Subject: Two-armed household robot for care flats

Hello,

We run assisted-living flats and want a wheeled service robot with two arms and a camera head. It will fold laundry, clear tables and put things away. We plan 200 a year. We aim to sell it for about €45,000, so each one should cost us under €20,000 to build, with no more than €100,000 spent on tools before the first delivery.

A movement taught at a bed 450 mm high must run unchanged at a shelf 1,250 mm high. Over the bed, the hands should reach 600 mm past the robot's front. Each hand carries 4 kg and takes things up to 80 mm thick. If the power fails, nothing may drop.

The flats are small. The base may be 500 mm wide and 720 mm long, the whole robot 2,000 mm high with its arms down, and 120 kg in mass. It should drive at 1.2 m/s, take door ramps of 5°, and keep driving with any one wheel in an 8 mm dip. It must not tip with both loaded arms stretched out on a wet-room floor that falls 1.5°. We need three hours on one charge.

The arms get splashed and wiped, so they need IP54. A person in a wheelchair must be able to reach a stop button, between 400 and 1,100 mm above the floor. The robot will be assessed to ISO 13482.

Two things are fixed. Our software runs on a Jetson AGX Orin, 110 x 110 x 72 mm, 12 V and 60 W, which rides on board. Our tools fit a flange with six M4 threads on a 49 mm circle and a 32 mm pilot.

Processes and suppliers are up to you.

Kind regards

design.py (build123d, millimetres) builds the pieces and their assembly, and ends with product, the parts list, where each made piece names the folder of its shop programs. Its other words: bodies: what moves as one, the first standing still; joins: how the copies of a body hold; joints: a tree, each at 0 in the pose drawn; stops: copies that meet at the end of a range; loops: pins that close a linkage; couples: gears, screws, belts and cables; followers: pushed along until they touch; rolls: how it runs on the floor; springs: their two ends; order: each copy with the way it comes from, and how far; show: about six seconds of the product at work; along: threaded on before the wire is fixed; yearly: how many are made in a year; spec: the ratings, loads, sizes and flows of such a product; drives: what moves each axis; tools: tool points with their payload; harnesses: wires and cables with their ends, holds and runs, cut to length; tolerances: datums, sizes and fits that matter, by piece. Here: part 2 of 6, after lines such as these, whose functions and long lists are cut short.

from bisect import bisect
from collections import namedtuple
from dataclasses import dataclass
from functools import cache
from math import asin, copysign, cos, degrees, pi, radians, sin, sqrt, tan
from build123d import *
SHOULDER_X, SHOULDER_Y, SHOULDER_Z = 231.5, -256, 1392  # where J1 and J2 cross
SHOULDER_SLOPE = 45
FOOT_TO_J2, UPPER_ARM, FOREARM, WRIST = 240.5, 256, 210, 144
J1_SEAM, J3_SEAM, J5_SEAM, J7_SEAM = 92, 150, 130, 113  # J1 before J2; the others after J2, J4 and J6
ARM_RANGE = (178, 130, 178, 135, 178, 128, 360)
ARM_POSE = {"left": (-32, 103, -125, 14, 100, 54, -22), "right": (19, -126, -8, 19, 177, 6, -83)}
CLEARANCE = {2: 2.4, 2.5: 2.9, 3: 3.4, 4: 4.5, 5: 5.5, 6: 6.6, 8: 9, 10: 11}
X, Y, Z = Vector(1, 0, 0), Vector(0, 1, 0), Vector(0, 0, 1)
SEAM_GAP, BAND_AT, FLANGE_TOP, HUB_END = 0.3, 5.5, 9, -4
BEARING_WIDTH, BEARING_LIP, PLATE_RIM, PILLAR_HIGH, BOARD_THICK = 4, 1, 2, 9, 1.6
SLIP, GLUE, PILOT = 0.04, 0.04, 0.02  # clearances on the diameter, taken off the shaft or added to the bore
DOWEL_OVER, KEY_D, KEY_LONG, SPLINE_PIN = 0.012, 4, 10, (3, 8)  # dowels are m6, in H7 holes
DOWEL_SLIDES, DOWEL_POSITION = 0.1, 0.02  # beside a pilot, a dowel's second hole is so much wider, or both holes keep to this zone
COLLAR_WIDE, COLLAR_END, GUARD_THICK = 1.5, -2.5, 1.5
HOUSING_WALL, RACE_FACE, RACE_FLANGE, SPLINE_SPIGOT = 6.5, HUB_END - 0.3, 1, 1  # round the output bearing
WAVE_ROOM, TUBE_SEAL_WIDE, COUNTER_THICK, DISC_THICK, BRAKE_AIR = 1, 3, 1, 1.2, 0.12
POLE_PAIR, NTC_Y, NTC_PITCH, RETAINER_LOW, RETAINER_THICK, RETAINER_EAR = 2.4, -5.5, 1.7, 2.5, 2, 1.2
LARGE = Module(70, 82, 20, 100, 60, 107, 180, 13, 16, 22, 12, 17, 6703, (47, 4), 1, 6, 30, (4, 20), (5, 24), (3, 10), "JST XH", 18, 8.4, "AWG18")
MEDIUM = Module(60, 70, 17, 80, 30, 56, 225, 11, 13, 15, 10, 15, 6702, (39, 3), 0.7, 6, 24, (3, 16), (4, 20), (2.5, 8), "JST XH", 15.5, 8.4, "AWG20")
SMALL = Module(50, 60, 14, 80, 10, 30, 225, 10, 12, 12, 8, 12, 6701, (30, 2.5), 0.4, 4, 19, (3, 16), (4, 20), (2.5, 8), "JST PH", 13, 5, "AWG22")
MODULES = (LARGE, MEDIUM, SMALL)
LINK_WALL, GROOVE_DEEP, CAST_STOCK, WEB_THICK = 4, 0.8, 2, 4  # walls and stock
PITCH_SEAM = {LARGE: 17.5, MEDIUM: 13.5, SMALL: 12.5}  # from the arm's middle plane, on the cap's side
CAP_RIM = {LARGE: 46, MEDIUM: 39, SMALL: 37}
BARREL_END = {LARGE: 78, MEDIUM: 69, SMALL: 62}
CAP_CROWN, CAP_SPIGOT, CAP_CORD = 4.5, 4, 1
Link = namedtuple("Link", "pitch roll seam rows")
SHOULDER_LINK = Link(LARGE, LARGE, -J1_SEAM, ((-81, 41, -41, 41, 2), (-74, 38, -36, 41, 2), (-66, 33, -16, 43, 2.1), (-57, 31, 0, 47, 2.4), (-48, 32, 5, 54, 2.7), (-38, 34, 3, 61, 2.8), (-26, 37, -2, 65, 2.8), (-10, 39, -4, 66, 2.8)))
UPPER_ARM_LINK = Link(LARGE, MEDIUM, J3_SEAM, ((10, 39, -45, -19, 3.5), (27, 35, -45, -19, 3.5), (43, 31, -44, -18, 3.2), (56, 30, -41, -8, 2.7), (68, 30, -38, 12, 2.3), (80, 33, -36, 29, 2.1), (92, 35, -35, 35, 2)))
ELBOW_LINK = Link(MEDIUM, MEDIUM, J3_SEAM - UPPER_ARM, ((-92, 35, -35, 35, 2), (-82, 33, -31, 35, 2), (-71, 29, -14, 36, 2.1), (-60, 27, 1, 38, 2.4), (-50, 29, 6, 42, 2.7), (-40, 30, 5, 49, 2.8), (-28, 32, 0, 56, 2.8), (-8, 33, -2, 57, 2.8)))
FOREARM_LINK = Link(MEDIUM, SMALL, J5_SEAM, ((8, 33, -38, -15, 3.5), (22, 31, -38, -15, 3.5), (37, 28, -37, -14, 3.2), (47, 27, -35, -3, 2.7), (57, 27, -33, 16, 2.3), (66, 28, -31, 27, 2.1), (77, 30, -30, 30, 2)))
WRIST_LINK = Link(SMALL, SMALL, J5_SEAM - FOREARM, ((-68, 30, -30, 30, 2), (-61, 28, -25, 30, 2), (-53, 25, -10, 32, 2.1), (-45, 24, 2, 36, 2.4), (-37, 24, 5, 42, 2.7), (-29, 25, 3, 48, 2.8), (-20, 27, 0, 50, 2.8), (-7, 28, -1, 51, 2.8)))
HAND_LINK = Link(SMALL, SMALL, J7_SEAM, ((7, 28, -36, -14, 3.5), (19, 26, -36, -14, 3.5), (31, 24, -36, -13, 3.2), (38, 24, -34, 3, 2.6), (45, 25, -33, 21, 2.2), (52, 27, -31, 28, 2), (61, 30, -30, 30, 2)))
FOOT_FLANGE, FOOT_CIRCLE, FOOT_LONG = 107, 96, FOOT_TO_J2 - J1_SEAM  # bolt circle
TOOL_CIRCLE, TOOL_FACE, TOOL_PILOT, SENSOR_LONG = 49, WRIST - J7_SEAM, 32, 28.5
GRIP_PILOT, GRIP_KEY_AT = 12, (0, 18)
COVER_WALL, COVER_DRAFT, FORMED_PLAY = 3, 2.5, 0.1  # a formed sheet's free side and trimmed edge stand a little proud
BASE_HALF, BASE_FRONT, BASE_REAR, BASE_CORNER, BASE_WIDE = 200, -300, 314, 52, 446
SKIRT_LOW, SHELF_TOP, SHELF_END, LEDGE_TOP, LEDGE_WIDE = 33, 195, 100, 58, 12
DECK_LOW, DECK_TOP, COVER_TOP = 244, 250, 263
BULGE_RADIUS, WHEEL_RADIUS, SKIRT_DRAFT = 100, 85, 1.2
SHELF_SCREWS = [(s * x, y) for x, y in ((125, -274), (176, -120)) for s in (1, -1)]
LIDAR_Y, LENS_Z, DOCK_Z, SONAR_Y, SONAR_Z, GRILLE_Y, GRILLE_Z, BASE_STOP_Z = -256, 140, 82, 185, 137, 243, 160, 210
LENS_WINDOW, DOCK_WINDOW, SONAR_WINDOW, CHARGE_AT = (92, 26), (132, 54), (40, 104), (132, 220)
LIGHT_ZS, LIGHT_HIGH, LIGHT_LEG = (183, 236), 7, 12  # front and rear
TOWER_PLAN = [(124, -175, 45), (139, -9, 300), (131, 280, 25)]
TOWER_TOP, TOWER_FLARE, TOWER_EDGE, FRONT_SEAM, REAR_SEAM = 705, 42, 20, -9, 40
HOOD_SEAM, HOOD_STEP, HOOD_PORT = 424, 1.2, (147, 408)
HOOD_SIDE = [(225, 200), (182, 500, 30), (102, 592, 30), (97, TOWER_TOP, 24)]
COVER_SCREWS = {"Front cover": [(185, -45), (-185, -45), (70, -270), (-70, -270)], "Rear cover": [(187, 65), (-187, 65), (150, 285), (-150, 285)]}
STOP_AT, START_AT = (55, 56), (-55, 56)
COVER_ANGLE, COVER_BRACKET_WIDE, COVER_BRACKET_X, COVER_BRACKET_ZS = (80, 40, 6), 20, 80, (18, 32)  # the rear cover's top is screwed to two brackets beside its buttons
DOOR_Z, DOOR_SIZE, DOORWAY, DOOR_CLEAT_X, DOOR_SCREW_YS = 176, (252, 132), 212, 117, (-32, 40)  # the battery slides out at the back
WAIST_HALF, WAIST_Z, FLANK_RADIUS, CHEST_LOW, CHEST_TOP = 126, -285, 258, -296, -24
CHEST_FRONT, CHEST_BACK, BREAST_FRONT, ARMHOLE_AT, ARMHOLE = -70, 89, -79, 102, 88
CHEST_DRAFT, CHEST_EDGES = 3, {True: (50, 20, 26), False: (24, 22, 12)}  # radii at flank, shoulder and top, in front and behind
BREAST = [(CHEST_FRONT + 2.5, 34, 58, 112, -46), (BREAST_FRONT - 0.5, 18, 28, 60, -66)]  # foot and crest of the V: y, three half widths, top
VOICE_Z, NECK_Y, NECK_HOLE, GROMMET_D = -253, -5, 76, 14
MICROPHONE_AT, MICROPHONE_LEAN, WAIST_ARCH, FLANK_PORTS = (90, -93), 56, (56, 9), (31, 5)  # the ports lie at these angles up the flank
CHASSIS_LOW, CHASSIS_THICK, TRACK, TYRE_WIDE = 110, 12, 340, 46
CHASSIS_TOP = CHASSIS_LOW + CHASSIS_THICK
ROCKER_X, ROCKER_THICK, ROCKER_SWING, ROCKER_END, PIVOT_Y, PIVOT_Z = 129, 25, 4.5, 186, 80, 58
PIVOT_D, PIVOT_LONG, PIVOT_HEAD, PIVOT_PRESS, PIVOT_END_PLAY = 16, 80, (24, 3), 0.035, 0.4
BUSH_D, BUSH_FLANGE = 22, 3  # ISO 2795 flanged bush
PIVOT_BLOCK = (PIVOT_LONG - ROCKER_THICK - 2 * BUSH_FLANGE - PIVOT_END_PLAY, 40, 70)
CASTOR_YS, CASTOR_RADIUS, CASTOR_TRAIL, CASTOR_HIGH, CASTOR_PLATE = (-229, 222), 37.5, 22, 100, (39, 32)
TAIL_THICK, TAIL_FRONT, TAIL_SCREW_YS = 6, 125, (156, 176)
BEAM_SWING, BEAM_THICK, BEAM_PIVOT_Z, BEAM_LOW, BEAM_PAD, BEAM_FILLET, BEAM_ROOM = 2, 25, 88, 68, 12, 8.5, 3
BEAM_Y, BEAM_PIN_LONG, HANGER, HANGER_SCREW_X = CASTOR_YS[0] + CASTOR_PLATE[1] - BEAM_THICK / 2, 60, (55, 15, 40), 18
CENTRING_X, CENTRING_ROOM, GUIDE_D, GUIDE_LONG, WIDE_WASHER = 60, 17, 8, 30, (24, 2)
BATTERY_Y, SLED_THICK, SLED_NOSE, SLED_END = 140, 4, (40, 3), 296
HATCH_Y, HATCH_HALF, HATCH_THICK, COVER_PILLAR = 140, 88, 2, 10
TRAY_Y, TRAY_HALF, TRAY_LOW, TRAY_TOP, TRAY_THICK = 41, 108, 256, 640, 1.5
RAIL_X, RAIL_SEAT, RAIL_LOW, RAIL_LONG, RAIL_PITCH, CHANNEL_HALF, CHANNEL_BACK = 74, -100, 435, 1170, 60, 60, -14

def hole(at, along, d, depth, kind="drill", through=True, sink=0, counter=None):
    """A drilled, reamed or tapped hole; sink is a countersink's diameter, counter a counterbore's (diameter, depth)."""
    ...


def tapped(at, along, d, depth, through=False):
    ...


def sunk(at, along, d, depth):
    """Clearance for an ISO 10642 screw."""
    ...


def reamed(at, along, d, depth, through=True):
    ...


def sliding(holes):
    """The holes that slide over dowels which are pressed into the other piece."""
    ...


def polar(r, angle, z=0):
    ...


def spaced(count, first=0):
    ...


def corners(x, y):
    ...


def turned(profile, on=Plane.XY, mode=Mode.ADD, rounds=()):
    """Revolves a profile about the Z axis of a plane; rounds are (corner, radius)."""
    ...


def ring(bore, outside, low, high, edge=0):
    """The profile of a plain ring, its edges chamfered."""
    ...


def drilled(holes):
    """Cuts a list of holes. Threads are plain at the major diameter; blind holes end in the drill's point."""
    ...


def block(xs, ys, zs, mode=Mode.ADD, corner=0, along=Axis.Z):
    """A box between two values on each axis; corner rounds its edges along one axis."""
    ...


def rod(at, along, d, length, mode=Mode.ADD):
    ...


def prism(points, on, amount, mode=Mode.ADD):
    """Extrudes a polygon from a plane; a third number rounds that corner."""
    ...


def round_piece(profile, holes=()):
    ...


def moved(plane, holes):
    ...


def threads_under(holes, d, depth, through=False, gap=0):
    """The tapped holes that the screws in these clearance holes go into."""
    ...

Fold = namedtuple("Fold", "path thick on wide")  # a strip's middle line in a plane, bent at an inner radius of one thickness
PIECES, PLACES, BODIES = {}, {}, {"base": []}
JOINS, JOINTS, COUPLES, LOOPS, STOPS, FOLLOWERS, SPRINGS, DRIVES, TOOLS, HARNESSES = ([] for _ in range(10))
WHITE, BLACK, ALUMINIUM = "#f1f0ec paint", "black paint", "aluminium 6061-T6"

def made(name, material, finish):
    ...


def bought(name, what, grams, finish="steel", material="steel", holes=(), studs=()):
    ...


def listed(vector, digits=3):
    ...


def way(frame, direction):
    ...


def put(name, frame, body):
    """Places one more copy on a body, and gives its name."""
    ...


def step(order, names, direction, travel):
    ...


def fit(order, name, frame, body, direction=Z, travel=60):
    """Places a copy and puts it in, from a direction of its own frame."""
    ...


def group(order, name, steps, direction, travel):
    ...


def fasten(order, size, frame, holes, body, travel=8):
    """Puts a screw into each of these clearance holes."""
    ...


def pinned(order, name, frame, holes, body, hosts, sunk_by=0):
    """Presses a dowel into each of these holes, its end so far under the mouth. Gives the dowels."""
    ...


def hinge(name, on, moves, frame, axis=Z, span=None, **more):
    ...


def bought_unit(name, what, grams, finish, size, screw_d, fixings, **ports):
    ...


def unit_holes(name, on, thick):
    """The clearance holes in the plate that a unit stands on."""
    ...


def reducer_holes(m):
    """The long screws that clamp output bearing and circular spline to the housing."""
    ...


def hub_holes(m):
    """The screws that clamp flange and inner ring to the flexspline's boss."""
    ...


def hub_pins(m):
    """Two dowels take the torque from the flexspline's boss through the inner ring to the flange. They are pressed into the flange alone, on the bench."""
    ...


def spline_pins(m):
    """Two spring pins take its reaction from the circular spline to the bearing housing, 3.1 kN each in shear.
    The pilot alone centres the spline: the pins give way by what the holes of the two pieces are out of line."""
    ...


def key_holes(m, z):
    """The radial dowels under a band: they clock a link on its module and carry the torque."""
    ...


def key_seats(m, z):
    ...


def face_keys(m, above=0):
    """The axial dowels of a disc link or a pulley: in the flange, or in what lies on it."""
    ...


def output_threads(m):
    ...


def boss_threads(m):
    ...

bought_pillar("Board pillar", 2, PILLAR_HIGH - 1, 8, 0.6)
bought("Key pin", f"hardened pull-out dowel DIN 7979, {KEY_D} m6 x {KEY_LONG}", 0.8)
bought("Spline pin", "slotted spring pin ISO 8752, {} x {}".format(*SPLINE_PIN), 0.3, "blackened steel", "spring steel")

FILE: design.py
for m in MODULES:
    grams = lambda small: round(small * (m.d / SMALL.d) ** 2.8)
    for name in ("Housing", "Bearing housing", "Rear plate", "Output flange"):
        made(f"{name} {m.d}", ALUMINIUM, "aluminium")
    made(f"Rotor shaft {m.d}", "stainless steel 303", "stainless steel")
    made(f"Cable tube {m.d}", "stainless steel 304", "stainless steel")
    made(f"Driver board {m.d}", "FR4", "green plastic")
    made(f"Tube guard {m.d}", "resin", "black plastic")
    made(f"Cable retainer {m.d}", "resin", "black plastic")
    made(f"Band {m.d}", "silicone", "black rubber")
    reducer, motor = f"strain wave reducer set, size {m.gear}, {m.ratio}:1", f"frameless servo motor {m.stator} x {m.motor_long}, 24 V {m.watts} W, with a 10k thermistor in its winding"
    roller = f"crossed roller bearing {m.tube + 4} x {m.d - 2 * HOUSING_WALL:g} x {m.ring_end + HUB_END}, {m.race[1]} mm rollers, flanged, made to order"
    ball, brake = f"ball bearing {m.bearing}-2RS", f"spring-applied brake {m.d - 14} x 7, {m.hold} N m, with counter plate, floating disc and hub, 24 V 3 W"
    bought(f"Circular spline {m.d}", reducer, grams(42))
    bought(f"Flexspline {m.d}", reducer, grams(22), holes=boss_threads(m))
    bought(f"Wave generator {m.d}", reducer, grams(26))
    bought(f"Roller outer ring {m.d}", roller, {LARGE: 55, MEDIUM: 28, SMALL: 17}[m])
    bought(f"Roller inner ring {m.d}", roller, {LARGE: 98, MEDIUM: 52, SMALL: 25}[m])
    bought(f"Hub pin {m.hub_pin[0]}", "hardened dowel ISO 8734, {} m6 x {}".format(*m.hub_pin), round(0.0062 * m.hub_pin[0] ** 2 * m.hub_pin[1], 1))
    bought(f"Lip seal {m.d}", f"shaft seal {m.d - 19} x {m.d - 13} x 3", grams(1), "black rubber", "rubber NBR")
    bought(f"Tube seal {m.d}", f"shaft seal {m.tube} x {m.tube + 4} x {TUBE_SEAL_WIDE}", 0.5, "black rubber", "rubber NBR")
    bought(f"Wave washer {m.d}", f"wave spring washer for a {m.seat} bearing seat, 0.2 thick, 20 N", 0.1, "blackened steel", "spring steel")
    PIECES[f"Wave washer {m.d}"]["flexible"] = True
    bought(f"Stator {m.d}", motor, grams(48), "copper")
    bought(f"Rotor {m.d}", motor, grams(18), "blackened steel")
    bought(f"Ball outer ring {m.d}", ball, 2)
    bought(f"Ball inner ring {m.d}", ball, 1.5)
    bought(f"Brake body {m.d}", brake, grams(30), "blackened steel")
    bought(f"Brake plate {m.d}", brake, {LARGE: 27, MEDIUM: 19, SMALL: 13}[m])
    bought(f"Brake hub {m.d}", brake, round(m.shaft / 10, 1))
    bought(f"Brake disc {m.d}", brake, grams(2))
    bought(f"Motor encoder {m.d}", f"multipole incremental encoder ring {m.shaft + 11}, {m.pole_pairs} pole pairs of {POLE_PAIR} mm", 2, "dark grey plastic", "ferrite")
    bought(f"Output encoder {m.d}", f"absolute encoder magnet ring {m.tube + 8}", 2, "dark grey plastic", "ferrite")


def joint_module(order, name, m, fixed, turning, on, moves, in_arm=True):
    """Builds one module aside. fixed and turning are its frame on the two bodies. Gives its copies by kind."""
    spins, steps, copy = f"{name} rotor", [], {}

    def part(kind, body):
        copy[kind] = put(f"{kind} {m.d}", turning if body == moves else fixed, body)
        return copy[kind]

    def enter(side, *names):
        step(steps, list(names), way(fixed, Z * side), 10 - m.z_tail)

    def ball_bearing(z):
        return put(f"Ball outer ring {m.d}", fixed * Pos(0, 0, z), on), put(f"Ball inner ring {m.d}", fixed * Pos(0, 0, z), spins)

    front, rear = ball_bearing(m.z_motor), ball_bearing(m.z_rear - BEARING_WIDTH)
    steps.append({"put": [part("Housing", on)]})
    for names in ([part("Stator", on)], front, [part("Rotor shaft", spins)], [part("Rotor", spins)], rear, [part("Rear plate", on)], [part("Wave washer", on)],
                  [part("Brake plate", on), part("Brake hub", spins), part("Brake disc", spins), part("Brake body", on)]):
        enter(-1, *names)
    enter(-1, *[put("Board pillar", fixed * Pos(p + Z * (m.z_brake - 1)) * Rot(180, 0, 0), on) for p in m.pillars])
    enter(-1, part("Motor encoder", spins))
    enter(1, part("Wave generator", spins), part("Circular spline", on), part("Flexspline", moves))
    enter(1, part("Tube seal", spins))
    spring_pins = pinned(steps, "Spline pin", fixed, spline_pins(m), on, [copy["Circular spline"]])
    enter(1, part("Roller outer ring", on), part("Roller inner ring", moves))
    enter(1, part("Bearing housing", on))
    JOINS.extend([pin, copy["Bearing housing"], "press"] for pin in spring_pins)
    fasten(steps, f"ISO4762 M2.5x{m.long_screw}", fixed, reducer_holes(m), on)
    enter(1, part("Lip seal", on))
    aside = [{"put": [part("Output flange", moves)]}]
    dowels = pinned(aside, f"Hub pin {m.hub_pin[0]}", turning, hub_pins(m), moves, [copy["Output flange"]], FLANGE_TOP - m.z_spigot - m.hub_pin[1])
    group(steps, f"{name} flange", aside, way(fixed, Z), 10 - m.z_tail)
    JOINS.extend([pin, copy[kind], "glue"] for pin in dowels for kind in ("Roller inner ring", "Flexspline"))  # anaerobic retaining compound, cured after the hub's screws are tight
    enter(1, part("Cable tube", moves))
    fasten(steps, "ISO4762 M{}x{}".format(*m.hub_screw), turning, hub_holes(m), moves)
    copy["Board"] = fit(steps, f"Driver board {m.d}", fixed * Pos(0, 0, m.z_board) * Rot(180, 0, 0), on, Z, 20)
    fasten(steps, "ISO4762 M2x5", fixed, [hole(p + Z * m.z_back, Z, 2.2, BOARD_THICK) for p in m.pillars[in_arm:]], on)
    enter(-1, part("Output encoder", moves))
    for host, on_end in (("Output flange", Pos(0, 0, FLANGE_TOP - GUARD_THICK)), ("Output encoder", Pos(0, 0, m.z_tail) * Rot(180, 0, 0))):
        JOINS.append([fit(steps, f"Tube guard {m.d}", turning * on_end, moves, Z, 15), copy[host], "glue"])
    if in_arm:
        copy["Retainer"] = fit(steps, f"Cable retainer {m.d}", fixed * Pos(0, 0, m.z_back) * Rot(180, 0, 0), on, Z, 20)
        fasten(steps, "ISO4762 M2x6", fixed, [hole(m.pillars[0] + Z * (m.z_back - RETAINER_EAR), Z, CLEARANCE[2], RETAINER_EAR)], on)
    order.append({"group": name, "steps": steps})

    bonded = [("Stator", "Housing"), ("Cable tube", "Output flange"), ("Output encoder", "Cable tube"), *((kind, "Rotor shaft") for kind in ("Rotor", "Wave generator", "Brake hub", "Motor encoder"))]
    JOINS.extend([copy[a], copy[b], "glue"] for a, b in bonded)
    JOINS.extend([[front[0], copy["Housing"], "glue"], [copy["Roller outer ring"], copy["Bearing housing"], "glue"]])  # retaining compound, which also seals these seats; the front bearing locates the shaft
    JOINS.extend([a, b, "press"] for a, b in ((front[1], copy["Rotor shaft"]), (rear[1], copy["Rotor shaft"]), (copy["Lip seal"], copy["Bearing housing"]), (copy["Tube seal"], copy["Wave generator"])))
    hinge(spins, on, spins, fixed * Pos(0, 0, m.z_motor))
    COUPLES.append({"follows": spins, "drive": name, "ratio": -m.ratio, "between": [copy["Wave generator"], copy["Flexspline"]], "unit": True})
    if in_arm:
        DRIVES.append({"joint": name, "by": [copy["Stator"], copy["Rotor"]], "rated": m.rated, "peak": m.peak, "speed": m.speed, "brake": True})
    return {**copy, "size": m, "fixed": fixed, "turning": turning, "name": name}


def ball_outer_ring(m):
    return round_piece([(m.shaft / 2 + 1.5, BEARING_WIDTH), (m.seat / 2, BEARING_WIDTH, 0.3), (m.seat / 2, 0, 0.3), (m.shaft / 2 + 1.5, 0)])


def ball_inner_ring(m):
    return round_piece([(m.shaft / 2, BEARING_WIDTH, 0.3), (m.shaft / 2 + 1.47, BEARING_WIDTH), (m.shaft / 2 + 1.47, 0), (m.shaft / 2, 0, 0.3)])


# ================================================================ arm links
def eased(rows, z):
    """A row's sizes at z, on curves that pass through the given rows and never overshoot them."""
    z = min(max(z, rows[0][0]), rows[-1][0])
    k = min(bisect([r[0] for r in rows], z), len(rows) - 1) - 1
    rate = lambda j, i: (rows[j + 1][i] - rows[j][i]) / (rows[j + 1][0] - rows[j][0]) if 0 <= j < len(rows) - 1 else 0
    slope = lambda j, i: 2 * rate(j - 1, i) * rate(j, i) / (rate(j - 1, i) + rate(j, i)) if rate(j - 1, i) * rate(j, i) > 0 else 0
    h = rows[k + 1][0] - rows[k][0]
    t = (z - rows[k][0]) / h
    return [(1 + 2 * t) * (1 - t) ** 2 * rows[k][i] + t * (1 - t) ** 2 * h * slope(k, i) + t * t * (3 - 2 * t) * rows[k + 1][i] + t * t * (t - 1) * h * slope(k + 1, i) for i in range(1, len(rows[0]))]


def neck(rows, low, high):
    """A smooth solid along z through full ellipses."""
    sections, count = [], round((high - low) / 5)
    for k in range(count + 1):
        z = low + (high - low) * k / count
        half, y0, y1, full = eased(rows, z)
        reach = lambda a: (abs(cos(radians(a))) ** full + abs(sin(radians(a))) ** full) ** (-1 / full)
        points = [Vector(half * p.X, (y0 + y1) / 2 + (y1 - y0) / 2 * p.Y, z) for p in (polar(reach(a), a) for a in spaced(20, 90))]
        sections.append(Wire([Edge.make_spline(points, periodic=True, parameters=list(range(21)))]))
    return Solid.make_loft(sections)


def inset(rows, z):
    """The row at z of the room that leaves an even wall."""
    near = [(eased(rows, z + LINK_WALL * sin(radians(a))), LINK_WALL * cos(radians(a))) for a in range(-75, 76, 15)]
    return (z, min(r[0] - w for r, w in near), max(r[1] + w for r, w in near), min(r[2] - w for r, w in near), eased(rows, z)[3])


def pitch_plane(m):
    """A pitch module's frame in either of its links."""
    return Plane((0, -PITCH_SEAM[m], 0), X, -Y)


def roll_plane(link):
    return Plane.XY.offset(link.seam)


def groove(m, z):
    floor, half = m.skin / 2 - GROOVE_DEEP, m.band / 2
    return [(floor, z - half), (floor, z + half), (floor + 1.5, z + half + 0.4), (floor + 1.5, z - half - 0.4)]


def side_holes(m, z):
    """The radial screws under a band."""
    d = m.side_screw[0]
    return [hole(polar(m.skin / 2 - GROOVE_DEEP, a, z), -polar(1, a), d + 0.2, (m.skin - m.d) / 2, sink=round(2.24 * d + 0.4, 2)) for a in m.side_angles]


def rim_holes(m, z):
    return side_holes(m, z) + key_holes(m, z)


def web_holes(m):
    return [hole(h.at + Z * WEB_THICK, -Z, CLEARANCE[h.d], WEB_THICK) for h in output_threads(m)]


def module_room(m, length):
    """Cored room round a module, with stock on its seat."""
    seat, room = m.d / 2 - CAST_STOCK, m.skin / 2 - LINK_WALL
    return [(0, 0), (seat, 0), (seat, -m.ring_end), (room, seat - room - m.ring_end), (room, -length), (0, -length)]


@cache
def barrel_skin(link):
    """A round foot, a neck that swings aside, and the barrel of the next pitch joint."""
    m = link.pitch
    end, r = -PITCH_SEAM[m] - BARREL_END[m], m.skin / 2
    with BuildPart() as skin:
        with BuildSketch(Plane(pitch_plane(m).origin, X, -Z)) as half:
            with BuildLine():
                Polyline((0, end), (0, -SEAM_GAP), (r, -SEAM_GAP), (r, end + 2))
                TangentArc((0, end), (r, end + 2), tangent=(1, 0))
            make_face()
            fillet(half.vertices().sort_by_distance((r, end + 2))[0], 7)
        revolve(axis=Axis.Y)
        add(neck(link.rows, link.seam + SEAM_GAP, link.rows[-1][0]))
        turned(groove(m, -BAND_AT), pitch_plane(m), Mode.SUBTRACT)
        turned(groove(link.roll, BAND_AT), roll_plane(link), Mode.SUBTRACT)
    return skin.part


@cache
def barrel_room(link):
    m, mouth = link.pitch, link.roll.d / 2 - CAST_STOCK
    deep = PITCH_SEAM[m] + BARREL_END[m] - LINK_WALL - 0.5
    rows = [(link.seam + FLANGE_TOP + 2, mouth, -mouth, mouth, 2), *(inset(link.rows, z) for z in range(link.seam + 17, -10, 4))]
    with BuildPart() as room:
        turned(module_room(m, deep), pitch_plane(m), rounds=[((m.skin / 2 - LINK_WALL, -deep), 4)])
        add(neck(rows, link.seam, -0.25 * m.skin))
    return room.part


def barrel_holes(link):
    return moved(pitch_plane(link.pitch), rim_holes(link.pitch, -BAND_AT)) + moved(roll_plane(link), rim_holes(link.roll, BAND_AT))


def barrel_link(link):
    m = link.pitch
    with BuildPart() as piece:
        add(barrel_skin(link))
        add(barrel_room(link), mode=Mode.SUBTRACT)
        module_seat(m, pitch_plane(m))
        turned(socket(link.roll.d, SEAM_GAP, FLANGE_TOP), roll_plane(link), Mode.SUBTRACT)
        drilled(barrel_holes(link))
    return piece.part


def socket(d, mouth, floor):
    """An H7 bore with its lead-in."""
    inward = copysign(0.5, floor - mouth)
    return [(0, mouth - inward), (d / 2 + 1, mouth - inward), (d / 2, mouth + inward), (d / 2, floor), (0, floor)]


def module_seat(m, on):
    """The bore for a module's bearing housing, and the shoulder for its collar."""
    turned(socket(m.collar_room, -SEAM_GAP - 0.5, COLLAR_END), on, Mode.SUBTRACT)
    turned(socket(m.d, COLLAR_END, -m.ring_end - 4), on, Mode.SUBTRACT)


def cap_face(m):
    return CAP_RIM[m] - PITCH_SEAM[m]


@cache
def disc_skin(link):
    """A disc on the pitch joint's output, a neck that swings back, and the tube of the next roll joint."""
    m = link.pitch
    with BuildPart() as skin:
        turned(ring(0, m.skin, SEAM_GAP, cap_face(m)), pitch_plane(m), rounds=[((m.skin / 2, cap_face(m)), 4)])
        add(neck(link.rows, link.rows[0][0], link.seam - SEAM_GAP))
        turned(groove(link.roll, -BAND_AT), roll_plane(link), Mode.SUBTRACT)
    return skin.part


@cache
def disc_room(link):
    m, web = link.pitch, FLANGE_TOP + WEB_THICK + 1.5
    mouth, eye = m.d / 2 - CAST_STOCK, m.d / 2 - 12
    rows = [inset(link.rows, z) for z in range(14, link.seam, 4)]
    with BuildPart() as room:
        add(neck([(z, half - 0.2, y0 + 0.2, y1 - 0.2, full) for z, half, y0, y1, full in rows], 0.25 * m.skin, link.rows[-1][0] + 6))
        turned(ring(0, m.d + 7, -5, web - 1), pitch_plane(m), Mode.SUBTRACT)
        turned([(0, 0), (mouth, 0), (mouth, FLANGE_TOP - 1.5), (eye, FLANGE_TOP - 1.5), (eye, web), (mouth - 1, web), (mouth - 1, cap_face(m) + SEAM_GAP), (0, cap_face(m) + SEAM_GAP)], pitch_plane(m))
        turned([*module_room(link.roll, -link.roll.z_back)[:-1], (link.roll.d / 2 - 2, link.roll.z_back - 4), (0, link.roll.z_back - 4)], roll_plane(link))
    return room.part


def disc_link(link):
    m = link.pitch
    with BuildPart() as piece:
        add(disc_skin(link))
        add(disc_room(link), mode=Mode.SUBTRACT)
        turned(socket(m.d, SEAM_GAP, FLANGE_TOP), pitch_plane(m), Mode.SUBTRACT)
        turned(socket(m.d - 3, cap_face(m), FLANGE_TOP + WEB_THICK), pitch_plane(m), Mode.SUBTRACT)
        module_seat(link.roll, roll_plane(link))
        drilled(moved(pitch_plane(m), web_holes(m) + face_keys(m, WEB_THICK)) + moved(roll_plane(link), rim_holes(link.roll, -BAND_AT)))
    return piece.part


def make_shoulder_link():
    return barrel_link(SHOULDER_LINK)


def make_upper_arm_link():
    return disc_link(UPPER_ARM_LINK)


def make_elbow_link():
    return barrel_link(ELBOW_LINK)


def make_forearm_link():
    return disc_link(FOREARM_LINK)


def make_wrist_link():
    return barrel_link(WRIST_LINK)


def make_hand_link():
    return disc_link(HAND_LINK)


def joint_cap(m):
    """A crowned cap. The O-ring on its spigot, squeezed by a quarter, seals it and holds it in the link."""
    rim, spigot = m.skin / 2 - 4.5, (m.d - 3.3) / 2
    with BuildPart() as piece:
        with BuildSketch(Plane.XZ):
            with BuildLine():
                TangentArc((0, CAP_CROWN), (rim, 1.2), tangent=(1, 0))
                Polyline((rim, 1.2), (rim, 0), (spigot, 0), (spigot, 0.5 - CAP_SPIGOT), (spigot - 0.4, -CAP_SPIGOT), (spigot - 1.8, -CAP_SPIGOT), (spigot - 2, 0.3))
                TangentArc((0, CAP_CROWN - 1.8), (spigot - 2, 0.3), tangent=(1, 0))
                Line((0, CAP_CROWN - 1.8), (0, CAP_CROWN))
            make_face()
        revolve(axis=Axis.Z)
        turned(ring(m.d - 3 - 1.5 * CAP_CORD, m.d, -CAP_SPIGOT / 2 - 0.7 * CAP_CORD, 0.7 * CAP_CORD - CAP_SPIGOT / 2), mode=Mode.SUBTRACT)
    return piece.part


def cap_seal(m):
    with BuildPart() as piece:
        Torus((m.d - 3 - 0.75 * CAP_CORD) / 2, CAP_CORD / 2)
    return piece.part


def make_joint_cap_70():
    return joint_cap(LARGE)


def make_joint_cap_60():
    return joint_cap(MEDIUM)


def make_joint_cap_50():
    return joint_cap(SMALL)


def grooved(m, z):
    """A band's groove in a turned profile, from the top down."""
    r, half = m.skin / 2, m.band / 2
    return [(r, z + half), (r - GROOVE_DEEP, z + half), (r - GROOVE_DEEP, z - half), (r, z - half)]


COLLAR_SEAT = [(LARGE.d / 2, COLLAR_END, 0.5), (LARGE.collar_room / 2, COLLAR_END)]
FOOT_PROFILE = [*COLLAR_SEAT, (LARGE.collar_room / 2, -SEAM_GAP, 0.3), (LARGE.skin / 2, -SEAM_GAP, 0.3), *grooved(LARGE, -BAND_AT), (LARGE.skin / 2, 8 - FOOT_LONG), (FOOT_FLANGE / 2, 8 - FOOT_LONG, 0.5),
                (FOOT_FLANGE / 2, -FOOT_LONG, 0.5), (LARGE.d / 2 + 3, -FOOT_LONG, 0.5), (LARGE.d / 2 + 3, -60), (LARGE.d / 2, -57)]
FOOT_BOLTS = [hole(polar(FOOT_CIRCLE / 2, a, 8 - FOOT_LONG), -Z, CLEARANCE[5], 8) for a in spaced(4, 45)]
WRIST_PROFILE = [(TOOL_PILOT / 2, TOOL_FACE, 0.5), (SMALL.skin / 2, TOOL_FACE, 0.5), *grooved(SMALL, BAND_AT), (SMALL.skin / 2, SEAM_GAP, 0.3), (SMALL.d / 2, SEAM_GAP, 0.5),
                 (SMALL.d / 2, FLANGE_TOP), (20, FLANGE_TOP), (20, TOOL_FACE - 4), (TOOL_PILOT / 2, TOOL_FACE - 4)]
TOOL_THREADS = [tapped(polar(TOOL_CIRCLE / 2, a, TOOL_FACE), -Z, 4, 9) for a in spaced(6)]
SENSOR_BOLTS = [hole(polar(TOOL_CIRCLE / 2, a, SENSOR_LONG), -Z, CLEARANCE[4], SENSOR_LONG, counter=(7.5, SENSOR_LONG - 9)) for a in spaced(6)]
SENSOR_THREADS = [tapped(polar(TOOL_CIRCLE / 2, a, SENSOR_LONG), -Z, 4, 8) for a in spaced(6, 30)]
TOOL_KEY = [reamed(polar(TOOL_CIRCLE / 2, 30, TOOL_FACE), -Z, KEY_D, 6.5, False)]

GRIP_KEY = [reamed((*GRIP_KEY_AT, SENSOR_LONG), -Z, KEY_D, 3.5, False)]


def make_arm_foot():
    return round_piece(FOOT_PROFILE, FOOT_BOLTS + rim_holes(LARGE, -BAND_AT))


def make_wrist_flange():
    return round_piece(WRIST_PROFILE, TOOL_THREADS + TOOL_KEY + rim_holes(SMALL, BAND_AT))


def make_force_sensor():
    r = SMALL.skin / 2
    with BuildPart() as piece:
        turned([(0, SENSOR_LONG - 4), (GRIP_PILOT / 2, SENSOR_LONG - 4), (GRIP_PILOT / 2, SENSOR_LONG, 0.5), (r, SENSOR_LONG, 1), (r, 21), (r - 1, 21), (r - 1, 20), (r, 20), (r, 0, 0.5),
                ((TOOL_PILOT - SLIP) / 2, 0), ((TOOL_PILOT - SLIP) / 2, -3, 0.5), (12, -3), (12, 18), (0, 18)])
        rod((0, r - 2, 10), Y, 10, 5)  # tool port
        for a in (30, 150):
            rod(polar(r - 2, a, 10), polar(1, a), 11, 3)  # teach buttons
        drilled(SENSOR_BOLTS + SENSOR_THREADS + GRIP_KEY + sliding(reamed((h.at.X, h.at.Y, 0), Z, KEY_D, 4.5, False) for h in TOOL_KEY))
    return piece.part


LINKS = {"Shoulder link": SHOULDER_LINK, "Upper arm link": UPPER_ARM_LINK, "Elbow link": ELBOW_LINK, "Forearm link": FOREARM_LINK, "Wrist link": WRIST_LINK, "Hand link": HAND_LINK}
for name in LINKS:
    made(name, "aluminium A356", WHITE)
for m in MODULES:
    made(f"Joint cap {m.d}", "resin", "#26282c plastic")
    bought(f"Cap seal {m.d}", f"O-ring {m.d - 5} x {CAP_CORD}", 0.2, "black rubber", "rubber NBR")
made("Arm foot", ALUMINIUM, WHITE)
made("Wrist flange", ALUMINIUM, "aluminium")
bought("Force sensor", "six-axis force sensor 500 N 20 N m with CAN terminator, teach buttons and tool port, 24 V 1 W", 150, "aluminium", "aluminium", SENSOR_THREADS)


def in_position(holes):
    return {"features": [{"at": listed(h.at + h.along * h.depth / 2), "size": "H7", "position": DOWEL_POSITION} for h in holes]}


def link_keys(link):
    """The dowel holes at a link's datums: at both ends of a short barrel link, in the disc of a disc link."""
    if link.seam > 0:
        return moved(pitch_plane(link.pitch), face_keys(link.pitch, WEB_THICK))
    return moved(pitch_plane(link.pitch), key_holes(link.pitch, -BAND_AT)) + moved(roll_plane(link), key_holes(link.roll, BAND_AT))


# The dowels of a joint are tight in both module and link. The axial holes are reamed on the mill, and gauged from the pilot;
# the radial ones are reamed in a bushed jig that sits on the pilot and its shoulder, and gauged from these.
# The radial pair at the far end of a disc link keeps DOWEL_POSITION too, to its own seat and shoulder and not to the disc.
TOLERANCES = {f"Output flange {m.d}": in_position(face_keys(m) + key_seats(m, BAND_AT)) for m in MODULES}
TOLERANCES |= {f"Bearing housing {m.d}": in_position(key_seats(m, -BAND_AT)) for m in MODULES}
TOLERANCES |= {name: in_position(link_keys(link)) for name, link in LINKS.items()}
TOLERANCES |= {name: in_position(key_holes(m, z)) for name, m, z in (("Arm foot", LARGE, -BAND_AT), ("Lift mount", LARGE, -BAND_AT), ("Wrist flange", SMALL, BAND_AT))}


def shoulder(side):
    """The frame of an arm's foot, with its origin on J2."""
    out = 1 if side == "left" else -1
    return Pos(out * SHOULDER_X, SHOULDER_Y, SHOULDER_Z) * Rot(0, out * SHOULDER_SLOPE, 0)


def close_joint(order, module, link, body):
    m, steps = module["size"], []
    frame = module["turning"] * Pos(0, 0, cap_face(m))
    cap, seal = fit(steps, f"Joint cap {m.d}", frame, body), fit(steps, f"Cap seal {m.d}", frame * Pos(0, 0, -CAP_SPIGOT / 2), body, -Z, 15)
    group(order, f"{module['name']} cap", steps, way(frame, Z), 20)
    JOINS.extend([seal, other, "press"] for other in (cap, link))  # the O-ring's squeeze


def arm(order, side, foot):
    """Builds one arm from its foot outward. Gives its modules, link frames and link copies."""
    frames, modules, links = [shoulder(side)], [], [foot]
    for k, angle in enumerate(ARM_POSE[side]):
        frames.append(frames[-1] * Pos(0, 0, {2: UPPER_ARM, 4: FOREARM, 6: J7_SEAM}.get(k, 0)) * (Rot(0, angle, 0) if k % 2 else Rot(0, 0, angle)))
    bodies = ["chest", *(f"{side} {name.lower()}" for name in [*LINKS, "Wrist flange"])]
    for k, (name, link) in enumerate([*LINKS.items(), ("Wrist flange", Link(SMALL, SMALL, 0, ()))]):
        angle, joint, m = ARM_POSE[side][k], f"{side} J{k + 1}", link.pitch if k % 2 else link.roll
        turning = frames[k + 1] * (pitch_plane(m) if k % 2 else roll_plane(link)).location
        turn = -angle if k % 2 else angle  # a pitch module looks along -y
        fixed = turning * Rot(0, 0, -turn)
        hinge(joint, bodies[k], bodies[k + 1], fixed, Z, (-ARM_RANGE[k] - turn, ARM_RANGE[k] - turn))
        modules.append(joint_module(order, joint, m, fixed, turning, bodies[k], bodies[k + 1]))
        step(order, [f"@{joint}"], way(fixed, Z), 25 - m.z_tail)
        side_screw, flange = "ISO10642 M{}x{}".format(*m.side_screw), modules[k]["Output flange"]
        pinned(order, "Key pin", fixed, key_holes(m, -BAND_AT), bodies[k], [links[k], modules[k]["Bearing housing"]], 0.1)
        fasten(order, side_screw, fixed, side_holes(m, -BAND_AT), bodies[k])
        fit(order, f"Band {m.d}", fixed * Pos(0, 0, -BAND_AT), bodies[k], Z, 25)
        if k % 2:
            links.append(fit(order, name, frames[k + 1], bodies[k + 1], -Y, 20))
            pinned(order, "Key pin", turning, face_keys(m, WEB_THICK), bodies[k + 1], [links[-1], flange])
            fasten(order, f"ISO4762 M{m.hub_screw[0]}x10", turning, web_holes(m), bodies[k + 1])
        else:
            fit(order, f"Band {m.d}", turning * Pos(0, 0, BAND_AT), bodies[k + 1], Z, 25)  # it waits beside its groove until the screws are in
            links.append(fit(order, name, frames[k + 1], bodies[k + 1], Z, 20))
            pinned(order, "Key pin", turning, key_holes(m, BAND_AT), bodies[k + 1], [links[-1], flange], 0.1)
            fasten(order, side_screw, turning, side_holes(m, BAND_AT), bodies[k + 1])
            if k:
                close_joint(order, modules[k - 1], links[k], bodies[k])
    sensor = frames[7] * Pos(0, 0, TOOL_FACE)
    pinned(order, "Key pin", frames[7], TOOL_KEY, bodies[7], links[-1:], -4)
    links.append(fit(order, "Force sensor", sensor, bodies[7], Z, 20))
    fasten(order, "ISO4762 M4x16", sensor, SENSOR_BOLTS, bodies[7])
    pinned(order, "Key pin", sensor, GRIP_KEY, bodies[7], links[-1:], -7)
    return {"modules": modules, "frames": frames, "links": links, "bodies": bodies, "tool": sensor * Pos(0, 0, SENSOR_LONG)}


# ================================================================ formed covers: each body, less the same body a wall further in
def drafted(points, low, high, inset=0, draft=COVER_DRAFT):
    """A convex plan with rounded corners, narrowing upward."""
    with BuildPart() as solid:
        with BuildSketch(Plane.XY.offset(low)) as plan:
            Polygon(*[p[:2] for p in points], align=None)
            for p in points:
                fillet(plan.vertices().sort_by_distance(p[:2])[0], p[2])
            if inset:
                offset(amount=-inset)
        extrude(amount=high - low, taper=draft)
    return solid.part


def creases(solid, above):
    """The sharp edges of a solid above a height."""
    sides = lambda edge: [f.normal_at(edge @ 0.5) for f in solid.faces() if edge in f.edges()]
    return [e for e in solid.edges() if above < (e @ 0.5).Z and sides(e)[0].dot(sides(e)[-1]) < 0.7]


def base_plan(half, front=BASE_FRONT, rear=BASE_REAR, corner=BASE_CORNER):
    return [(-half, front, corner), (half, front, corner), (half, rear, corner), (-half, rear, corner)]


def grille(centre, along, across, depth):
    """A round pattern of sound holes."""
    plane = Plane(centre, across, along)
    return [hole(plane.from_local_coords(p), along, 3, depth) for p in [Vector(), *(polar(7, a) for a in spaced(6)), *(polar(14, a) for a in spaced(12))]]


def windows(openings):
    for sketch, on, depth in openings:
        extrude(on * sketch, depth, dir=on.z_dir, mode=Mode.SUBTRACT)


@cache
def outline(wide, high, corner):
    with BuildSketch() as face:
        SlotOverall(wide, high) if 2 * corner == high else RectangleRounded(wide, high, corner)
    return face.sketch


@cache
def skirt_body(inset, past=0):
    with BuildPart() as body:
        add(drafted(base_plan(BASE_HALF), SKIRT_LOW - 10, DECK_LOW + 15, inset, SKIRT_DRAFT))
        prism([(-400, SHELF_TOP - inset), (SHELF_END + inset, SHELF_TOP - inset, 8 + inset), (SHELF_END + 5 + inset, 300), (-400, 300)], Plane.YZ.offset(-300), 600, Mode.SUBTRACT)
        fillet([e for e in creases(body.part, SKIRT_LOW) if (e @ 0.5).Z < DECK_LOW], 7 - inset)
        ledge = drafted(base_plan(BASE_HALF + LEDGE_WIDE, BASE_FRONT + 60, BASE_REAR - 60, 10), SKIRT_LOW - 10, LEDGE_TOP - inset, inset)
        add(ledge.fillet(6 - inset, ledge.edges().group_by(Axis.Z)[-1]))
        for s in (1, -1):
            arches = []
            for x, r in ((BASE_HALF - 10, BULGE_RADIUS + 3 - 1.14 * inset), (BASE_WIDE / 2 + 0.8 - inset, BULGE_RADIUS - 15 - 0.6 * inset)):
                with BuildSketch(Plane((s * x, 0, 0), Y, (1, 0, s * tan(radians(SKIRT_DRAFT + 0.3)))), mode=Mode.PRIVATE) as arch:
                    with BuildLine():
                        ThreePointArc((r, WHEEL_RADIUS + 3), (0, WHEEL_RADIUS + r), (-r, WHEEL_RADIUS + 3))
                        Polyline((-r, WHEEL_RADIUS + 3), (-r - 2, SKIRT_LOW - 10), (r + 2, SKIRT_LOW - 10), (r, WHEEL_RADIUS + 3))
                    make_face()
                arches.append(arch.sketch.face())
            bulge = Solid.make_loft([a.outer_wire() for a in arches], ruled=True)
            add(bulge.fillet(7 - inset, bulge.faces().sort_by(Axis((0, 0, 0), X * s))[-1].edges().sort_by(Axis.Z)[1:]))
        block((-300, 300), (-400, 400), (SKIRT_LOW - past, DECK_LOW - 1 + past), Mode.INTERSECT)
    return body.part


def on_skirt(at, facing):
    """A plane on the skirt's drafted wall, over a point of its plan."""
    lean = tan(radians(SKIRT_DRAFT))
    return Plane(Vector(at) - facing * (at[2] - SKIRT_LOW + 10) * lean, Z.cross(facing), facing + Z * lean)


DOOR = on_skirt((0, BASE_REAR, DOOR_Z), Y)
CHARGE_ON = on_skirt((BASE_HALF, *CHARGE_AT), X)
DOOR_SCREWS = [hole((s * DOOR_CLEAT_X, y, COVER_WALL), -Z, 5, 2 * COVER_WALL) for s in (1, -1) for y in DOOR_SCREW_YS]
DOOR_BUTTONS = [hole((x, BASE_STOP_Z - DOOR_Z, COVER_WALL), -Z, 16, COVER_WALL) for x in (0, -60)]
# Windows, as an outline, the plane outside that it is cut from, and the depth
SKIRT_WINDOWS = [(outline(290, 400, 20), Plane((0, -10, DECK_LOW), X, -Z), 58), (outline(62, 62, 6), Plane((0, LIDAR_Y, SHELF_TOP + 2), X, -Z), 8),
                 (outline(*LENS_WINDOW, 13), Plane((0, BASE_FRONT - 1, LENS_Z), X, Y), 10), (outline(*DOCK_WINDOW, 4), Plane((0, BASE_FRONT - 1, DOCK_Z), X, Y), 10),
                 (outline(DOORWAY, 140, 8), Plane((0, BASE_REAR, CHASSIS_TOP + 61), X, -Y), 10),
                 *((outline(*SONAR_WINDOW, 4), Plane((s * BASE_HALF, SONAR_Y, SONAR_Z), Y, X * -s), 10) for s in (1, -1))]
EDGE_LEAD = (-75, BASE_FRONT, SKIRT_LOW + 8)
SKIRT_SCREWS = [hole((x, y, SHELF_TOP), -Z, 5, COVER_WALL) for x, y in SHELF_SCREWS]
LIGHT_RADII = [BASE_CORNER - (z - SKIRT_LOW + 10) * tan(radians(SKIRT_DRAFT)) for z in LIGHT_ZS]
LIGHT_RADIUS = min(LIGHT_RADII)
# Front left and right, then rear left and right: the middle of each light's bend, with x outward
LIGHTS = [Plane((s * (BASE_HALF - BASE_CORNER + r - LIGHT_RADIUS), y - out * (BASE_CORNER - r + LIGHT_RADIUS), z), (s, out, 0), Z)
          for y, out, z, r in zip((BASE_FRONT, BASE_REAR), (-1, 1), LIGHT_ZS, LIGHT_RADII) for s in (1, -1)]
SKIRT_HOLES = [*SKIRT_SCREWS, *moved(DOOR, DOOR_SCREWS), hole(EDGE_LEAD, Y, 8, 5), hole(CHARGE_ON.origin, -CHARGE_ON.z_dir, 16.5, 5), *(hole(on.origin + on.x_dir * LIGHT_RADIUS, -on.x_dir, 6, 5) for on in LIGHTS),
               *(h for s in (1, -1) for h in grille((s * BASE_HALF, GRILLE_Y, GRILLE_Z), X * -s, Y, 8))]


def make_skirt():
    with BuildPart() as piece:
        add(skirt_body(0))
        add(skirt_body(COVER_WALL, 5), mode=Mode.SUBTRACT)
        windows(SKIRT_WINDOWS)
        drilled(SKIRT_HOLES)
    return piece.part


def tower(inset):
    plan = [*TOWER_PLAN, *((-x, y, r) for x, y, r in reversed(TOWER_PLAN))]
    with BuildPart() as body:
        add(drafted(plan, DECK_TOP, TOWER_TOP + 30, inset))
        with BuildSketch(Plane.YZ) as side:
            Polygon((-300, 200), *[p[:2] for p in HOOD_SIDE], (-300, TOWER_TOP), align=None)
            for p in HOOD_SIDE[1:]:
                fillet(side.vertices().sort_by_distance(p[:2])[0], p[2])
            if inset:
                offset(amount=-inset)
        extrude(amount=BASE_HALF, both=True, mode=Mode.INTERSECT)
        fillet(creases(body.part, DECK_TOP + 1), TOWER_EDGE - inset)
    return body.part


@cache
def fairing_body(inset, past=0):
    """Deck cover and the tower round the column's foot and the control box. A step runs round it at the hood's seam."""
    with BuildPart() as body:
        add(tower(inset - HOOD_STEP))
        split(bisect_by=Plane.XY.offset(HOOD_SEAM - 0.4 * inset), keep=Keep.BOTTOM)
        chamfer(body.edges().group_by(Axis.Z)[-1], HOOD_STEP - 0.2)
        add(tower(inset))
        deck = drafted(base_plan(BASE_WIDE / 2 + 0.3, BASE_FRONT - 5, BASE_REAR + 5), DECK_LOW - 10, COVER_TOP - inset, inset)
        add(deck.fillet(7 - inset, deck.edges().group_by(Axis.Z)[-1]))
        top = max(body.faces().filter_by(Plane.XY).filter_by_position(Axis.Z, DECK_TOP + 1, COVER_TOP + 1), key=lambda f: f.area)
        fillet(top.inner_wires()[0].edges(), TOWER_FLARE + inset)
        split(bisect_by=Plane.XY.offset(DECK_LOW - past))
    return body.part


def cover_holes(name):
    return [hole((x, y, COVER_TOP), -Z, 5, COVER_WALL) for x, y in COVER_SCREWS[name]]


def column_way():
    with BuildSketch() as face:
        Polygon((-91, 205), (-114, -15), (114, -15), (91, 205), align=None)
        fillet(face.vertices(), 8)
    return face.sketch


THROAT = [(outline(197, 440, 72), Plane((0, -174, 570), X, Y), 56), (column_way(), Plane((0, 0, TOWER_TOP + 2), X, -Z), 32)]  # the front opens in a U round the column's slots
VENTS = [(outline(54, 4, 2), Plane((s * 139, 85, z), Y, X * -s), 14) for s in (1, -1) for z in range(312, 345, 8)]
HOOD_PORTS = [hole((s * 132, *HOOD_PORT), X * -s, 10, 10) for s in (1, -1)]
BUTTON_HOLES = [hole((*STOP_AT, TOWER_TOP), -Z, 16, COVER_WALL + 1), hole((*START_AT, TOWER_TOP), -Z, 16, COVER_WALL + 1)]
HOOD_SCREWS = [hole((s * COVER_BRACKET_X, STOP_AT[1], TOWER_TOP), -Z, 5, COVER_WALL) for s in (1, -1)]


def fairing(name, ys):
    add(fairing_body(0))
    add(fairing_body(COVER_WALL, 5), mode=Mode.SUBTRACT)
    block((-300, 300), ys, (0, TOWER_TOP + 1), Mode.INTERSECT)
    drilled(cover_holes(name))


def make_front_cover():
    with BuildPart() as piece:
        fairing("Front cover", (-400, FRONT_SEAM))
        windows(THROAT)
    return piece.part


def make_rear_cover():
    with BuildPart() as piece:
        fairing("Rear cover", (REAR_SEAM, 400))
        windows(VENTS)
        drilled(BUTTON_HOLES + HOOD_PORTS + HOOD_SCREWS)
    return piece.part


def armhole_plane(s, inset=0):
    """The chest's face under one arm; its z is the axis of J1."""
    axis = Vector(s * sin(radians(SHOULDER_SLOPE)), 0, cos(radians(SHOULDER_SLOPE)))
    return Plane(X * s * SHOULDER_X - axis * (ARMHOLE_AT + inset), Y, axis)


@cache
def chest_body(inset, front, past=0):
    """Half of the chest, before or behind the arms' plane: flanks that sweep out to the shoulders, and in front a creased V."""
    deep, (flank, shoulder_edge, top) = (-CHEST_FRONT if front else CHEST_BACK) - inset, CHEST_EDGES[front]

    def drawn_in(y, radius):
        """How far a drafted side with a rounded edge has come in at this depth."""
        r = radius - inset
        return inset + min(y, deep - r / 4) * tan(radians(CHEST_DRAFT)) + r - sqrt(r * r - max(y - deep + r, 0) ** 2 + 1e-9)

    with BuildPart() as body:
        sections = []
        for k in range(17):
            y = deep - (deep + 24) * (k / 16) ** 2
            r, high = FLANK_RADIUS + drawn_in(y, flank), CHEST_TOP - drawn_in(y, top)
            with BuildSketch(Plane.XZ.offset(y if front else -y), mode=Mode.PRIVATE) as section:
                reach = SHOULDER_X - (ARMHOLE_AT + drawn_in(y, shoulder_edge)) * sqrt(2)
                Polygon((reach + 160, CHEST_LOW - 8), (reach + 160, -160), (reach - high, high), (high - reach, high), (-reach - 160, -160), (-reach - 160, CHEST_LOW - 8), align=None)
                with Locations([(side * (WAIST_HALF + FLANK_RADIUS), WAIST_Z) for side in (1, -1)]):
                    Circle(r, mode=Mode.SUBTRACT)
                fillet(section.vertices().filter_by_position(Axis.Y, -200, high - 1), 7 - inset)
                fillet(section.vertices().filter_by_position(Axis.Y, high - 0.1, 0), 30 - inset)
            sections.append(section.sketch.face())
        loft(sections)
        block((-250, 250), (past, -100) if front else (-past, 100), (CHEST_LOW - past, 0), Mode.INTERSECT)
        if front:
            panels = []
            for y, tip, waist, wide, high in BREAST:
                tip, waist, wide, high = (size - 0.25 * inset for size in (tip, waist, wide, high))
                with BuildSketch(Plane.XZ.offset(-y - inset), mode=Mode.PRIVATE) as panel:
                    with BuildLine():
                        ThreePointArc((-tip, VOICE_Z - 2), (0, VOICE_Z - tip), (tip, VOICE_Z - 2))
                        for side in (1, -1):
                            ThreePointArc((side * tip, VOICE_Z - 2), (side * waist, -150), (side * wide, high))
                        Line((-wide, high), (wide, high))
                    make_face()
                panels.append(panel.sketch.face())
            loft(panels, ruled=True)
            prism([(0, BREAST_FRONT + inset), (130, BREAST_FRONT + 7 + inset), (130, -120), (-130, -120), (-130, BREAST_FRONT + 7 + inset)], Plane.XY, -320, Mode.SUBTRACT)
            with Locations((0, -150, 58)):
                Sphere(137 + inset, rotation=(0, 90, 180), mode=Mode.SUBTRACT)  # room for the chin
    return body.part


VOICE_HOLES = grille((0, BREAST_FRONT, VOICE_Z), Y, X, 6)
MICROPHONE_SLITS = [(outline(44, 3, 1.5), Plane((s * MICROPHONE_AT[0], CHEST_FRONT - 3, MICROPHONE_AT[1]), (s * cos(radians(MICROPHONE_LEAN)), 0, sin(radians(MICROPHONE_LEAN))), Y), 8) for s in (1, -1)]
CHEST_OPENINGS = [*(hole(armhole_plane(s, -2).origin, -armhole_plane(s).z_dir, ARMHOLE, 9) for s in (1, -1)), hole((0, NECK_Y, 0), -Z, NECK_HOLE, 50)]
BACK_WINDOWS = [(outline(24, 244, 5), Plane((s * RAIL_X, CHEST_BACK + 1, -186), X, -Y), 8) for s in (1, -1)]
BACK_SCREWS = [hole((s * 93, CHEST_BACK, z), -Y, 5, COVER_WALL) for s in (1, -1) for z in (-75, -188)]
SEAM_SCREWS = [hole((s * 62, 10, CHEST_TOP - 0.5), -Z, CLEARANCE[3], COVER_WALL, sink=7.1) for s in (1, -1)]  # behind the head
BACK_GROMMETS = [hole((s * 125, CHEST_BACK, -95), -Y, GROMMET_D, COVER_WALL) for s in (1, -1)]
FLANK_HOLES = [hole(Vector(s * (WAIST_HALF + FLANK_RADIUS), 66, WAIST_Z) + inward * FLANK_RADIUS, inward, 7, 9)
               for s in (1, -1) for inward in (Vector(-s * cos(radians(a)), 0, sin(radians(a))) for a in FLANK_PORTS)]
ARCH_HOLE = [hole((0, BREAST_FRONT, CHEST_LOW + WAIST_ARCH[1] - WAIST_ARCH[0] / 2), Y, WAIST_ARCH[0], 20)]


def chest_shell(front):
    add(chest_body(0, front))
    add(chest_body(COVER_WALL, front, 5), mode=Mode.SUBTRACT)
    block((-250, 250), (-FORMED_PLAY, FORMED_PLAY), (CHEST_LOW - 1, 0), Mode.SUBTRACT)
    drilled(CHEST_OPENINGS)


def make_chest_front():
    with BuildPart() as piece:
        chest_shell(True)
        windows(MICROPHONE_SLITS)
        drilled(VOICE_HOLES + ARCH_HOLE)
    return piece.part


def make_chest_back():
    with BuildPart() as piece:
        chest_shell(False)
        windows(BACK_WINDOWS)
        drilled(BACK_SCREWS + SEAM_SCREWS + BACK_GROMMETS + FLANK_HOLES)
    return piece.part


for name in ("Skirt", "Front cover", "Rear cover", "Chest front", "Chest back"):
    made(name, "ABS", "#f1f0ec plastic")


# ================================================================ base
def level(x, y, z):
    return Plane((x, y, z), X, Z)


def upright(x, y, z, facing):
    """A plane on an upright panel, its own y pointing up."""
    return Plane((x, y, z), Z.cross(facing), facing)


bought_unit("Battery", "LiFePO4 battery 48 V 20 Ah with protection board, fuse and thermistor", 10500, "#27508c plastic", (200, 255, 115), 5, corners(80, 100), out=("XT60", (-40, 127.5, 35), Y))
bought_unit("Base controller", "mobile base controller 48 V 30 W with inertial unit, main switch and electronic fuses", 1100, "black paint", (180, 100, 34), 4, corners(70, 40),
            battery=("XT60", (0, 35, 34), Z), deck=("XT60", (25, 35, 34), Z), net=("RJ45", (-25, 35, 34), Z), left=("Micro-Fit 2x2", (65, 38, 34), Z), right=("Micro-Fit 2x2", (-65, 38, 34), Z),
            lidar=("JST PH 6", (0, -20, 34), Z), lens=("USB-C", (36, -50, 22), -Y), dock=("XT30", (-45, -35, 34), Z), charger=("XT30", (45, 8, 34), Z), edge=("JST PH 2", (-70, -40, 34), Z),
            sonar_left=("JST PH 4", (80, 20, 34), Z), sonar_right=("JST PH 4", (-80, 20, 34), Z), stop=("JST PH 2", (80, 5, 34), Z), speaker=("JST PH 2", (-80, 5, 34), Z), power=("JST PH 2", (80, -10, 34), Z),
            enable=("JST PH 4", (46, 38, 34), Z), front_left=("JST PH 3", (58, -18, 34), Z), front_right=("JST PH 3", (-62, -22, 34), Z),
            rear_left=("JST PH 3", (80, -25, 34), Z), rear_right=("JST PH 3", (-80, -10, 34), Z))
bought_unit("Wheel driver", "servo driver 48 V 15 A with brake output", 260, "aluminium", (60, 56, 30), 4, [(-22, 0), (22, 0)], supply=("Micro-Fit 2x2", (0, -18, 30), Z), motor=("Micro-Fit 2x5", (0, 14, 30), Z))
bought_unit("Lidar", "2D lidar 25 m, 12 V 3 W", 170, "#3a1518 plastic", (58, 58, 30), 3, [(-20, 8), (20, 8)], link=("JST PH 6", (0, 29, 12), Y))
bought_unit("Depth camera", "stereo depth camera 90 x 25 x 25, USB 5 V 2 W", 72, "#1c1d20 plastic", (90, 25, 25), 3, [(-22.5, 0), (22.5, 0)], usb=("USB-C", (36, 0, 0), -Z))  # two M3, 45 apart
bought_unit("Charging dock", "charging contacts 58 V 10 A in a funnel", 220, "black plastic", (130, 34, 54), 4, [(-58, -8), (58, -8)], link=("XT30", (-45, -17, 30), -Y))
bought_unit("Speaker", "boxed loudspeaker 4 ohm 3 W", 70, "black plastic", (18, 44, 60), 3, [(0, -14), (0, 14)], link=("JST PH 2", (0, 0, 60), Z))
bought_unit("Drive converter", "DC-DC converter 48 V to 24 V 600 W", 820, "aluminium", (140, 62, 36), 4, [(-60, 0), (60, 0)],
            supply=("XT60", (-70, 0, 15), -X), out=("XT60", (70, 0, 15), X))
bought_unit("Logic converter", "DC-DC converter 48 V to 12 V 120 W", 290, "aluminium", (74, 50, 32), 4, [(-28, 0), (28, 0)], supply=("XT30", (-37, 0, 15), -X), out=("XT30", (37, 0, 15), X))
bought_unit("Shunt regulator", "shunt regulator 27 V, 300 W braking, with its resistor", 180, "aluminium", (41, 94, 35), 3, [(0, -25), (0, 25)], link=("XT30", (0, 47, 18), Y))
bought_unit("Computer", "Jetson AGX Orin 64 GB with wireless module, 12 V 60 W", 880, "dark grey paint", (110, 110, 72), 3, corners(45, 45),
            supply=("barrel", (-35, -55, 14), -Y), net=("RJ45", (35, -55, 14), -Y), start=("JST PH 2", (55, 30, 14), X), hub=("USB-A", (-5, -55, 14), -Y),
            chest=("USB-A", (30, 55, 14), Y), head=("USB-C", (8, 55, 14), Y), voice=("USB-A", (-14, 55, 14), Y))
bought_unit("Network switch", "Ethernet switch, 5 ports, 12 V 3 W", 160, "black paint", (84, 50, 24), 3, [(-34, 0), (34, 0)],
            supply=("barrel", (0, 0, 24), Z), computer=("RJ45", (-30, -25, 12), -Y), base=("RJ45", (-10, -25, 12), -Y), left=("RJ45", (0, 25, 14), Y), right=("RJ45", (20, 25, 14), Y))
bought_unit("Column hub", "USB 3 hub, 7 ports, 12 V 3 A", 210, "black paint", (125.6, 78.8, 27.3), 3, [(-50, 30), (50, 30)],
            supply=("barrel", (40, -39.4, 14), -Y), up=("USB-C", (55, -39.4, 14), -Y), top=("USB-A", (-62.8, 10, 14), -X), rear=("USB-A", (-62.8, -12, 14), -X))

SENSOR_FOLD = Fold([(-232, CHASSIS_TOP + 1.5), (-267.5, CHASSIS_TOP + 1.5), (-267.5, 163.5), (-232, 163.5)], 3, Plane.YZ.offset(-28), 56)
SENSOR_SCREWS = [hole((s * 12, -244, CHASSIS_LOW), Z, CLEARANCE[3], CHASSIS_THICK) for s in (1, -1)]
ON_SENSOR_BRACKET = [("Lidar", level(0, LIDAR_Y, 165)), ("Depth camera", upright(0, -269, LENS_Z, -Y))]
ON_CHASSIS = [("Base controller", level(0, -150, CHASSIS_TOP)), *(("Wheel driver", level(s * 70, -58, CHASSIS_TOP)) for s in (1, -1)),
              ("Speaker", level(-178, GRILLE_Y, CHASSIS_TOP)), ("Charging dock", Plane((0, -277.5, CHASSIS_LOW), X, -Z))]
ON_HATCH = [("Drive converter", level(0, 122, DECK_TOP + HATCH_THICK)), ("Logic converter", level(0, 182, DECK_TOP + HATCH_THICK))]
ON_TRAY = [("Computer", upright(0, TRAY_Y + TRAY_THICK, 512, Y)), ("Network switch", upright(-55, TRAY_Y + TRAY_THICK, 352, Y)), ("Column hub", upright(32, TRAY_Y, 600, -Y)),
           ("Shunt regulator", upright(-54, TRAY_Y, 414, -Y))]
CASTOR_SCREWS = [hole((x, y, -4), Z, CLEARANCE[6], 4) for x, y in corners(31, 24)]
BATTERY_ON, PIVOT = level(0, BATTERY_Y, CHASSIS_TOP + SLED_THICK), Vector(0, PIVOT_Y, PIVOT_Z)

BATTERY_SCREWS = [sunk(h.at, Z, 5, SLED_THICK) for h in unit_holes("Battery", BATTERY_ON, SLED_THICK)]
SLED_SCREWS = [hole((s * 30, SLED_END - 12, BATTERY_ON.origin.Z), -Z, CLEARANCE[6], SLED_THICK) for s in (1, -1)]
SLED_STUDS = [tapped((s * SLED_NOSE[0], SLED_NOSE[1], CHASSIS_TOP), -Z, 6, CHASSIS_THICK, True) for s in (1, -1)]
AXLE_SCREWS = [hole(Vector(-ROCKER_THICK / 2, p.X, WHEEL_RADIUS + p.Y), X, CLEARANCE[5], ROCKER_THICK) for p in (polar(17, a) for a in spaced(4, 45))]
TAIL_SCREWS = [sunk((0, y, CASTOR_HIGH + TAIL_THICK), -Z, 6, TAIL_THICK) for y in TAIL_SCREW_YS]
TAIL_HOLES = TAIL_SCREWS + moved(level(0, CASTOR_YS[1], CASTOR_HIGH), threads_under(CASTOR_SCREWS, 6, TAIL_THICK, True))
BEAM_PIVOT, SPRING_SEAT, WASHER_RIM = Vector(0, BEAM_Y, BEAM_PIVOT_Z), CHASSIS_LOW - GUIDE_LONG, CENTRING_X + WIDE_WASHER[0] / 2
WASHER_TRAVEL = round(WASHER_RIM * tan(radians(BEAM_SWING)), 1)
BEAM_TOP = CHASSIS_LOW - WIDE_WASHER[1] - WASHER_TRAVEL
BEAM_BORE = [reamed(BEAM_PIVOT - Y * BEAM_THICK / 2, Y, PIVOT_D - 0.02, BEAM_THICK)]
SPRING_POCKETS = [hole((s * CENTRING_X, BEAM_Y, BEAM_TOP), -Z, 6, BEAM_TOP - BEAM_LOW, "tap", counter=(CENTRING_ROOM, BEAM_TOP - SPRING_SEAT)) for s in (1, -1)]
PAD_THREADS = [h for s in (1, -1) for h in moved(level(s * ROCKER_X, CASTOR_YS[0], CASTOR_HIGH), threads_under(CASTOR_SCREWS, 6, BEAM_PAD, True))]
HANGERS = [level(0, BEAM_Y + s * ((BEAM_THICK + PIVOT_END_PLAY + HANGER[1]) / 2 + BUSH_FLANGE), 0) for s in (-1, 1)]
HANGER_SCREWS = [hole((s * HANGER_SCREW_X, 0, CHASSIS_LOW - HANGER[2]), Z, CLEARANCE[6], HANGER[2]) for s in (1, -1)]
HANGER_HOLES = [*HANGER_SCREWS, reamed((0, -HANGER[1] / 2, BEAM_PIVOT_Z), Y, BUSH_D, HANGER[1])]
PIVOT_X = ROCKER_X - ROCKER_THICK / 2 - PIVOT_END_PLAY / 2 - BUSH_FLANGE - PIVOT_BLOCK[0] / 2
PIVOT_SCREWS = [sunk((x, PIVOT_Y, CHASSIS_TOP), -Z, 8, CHASSIS_THICK) for x in (-14, 14)]
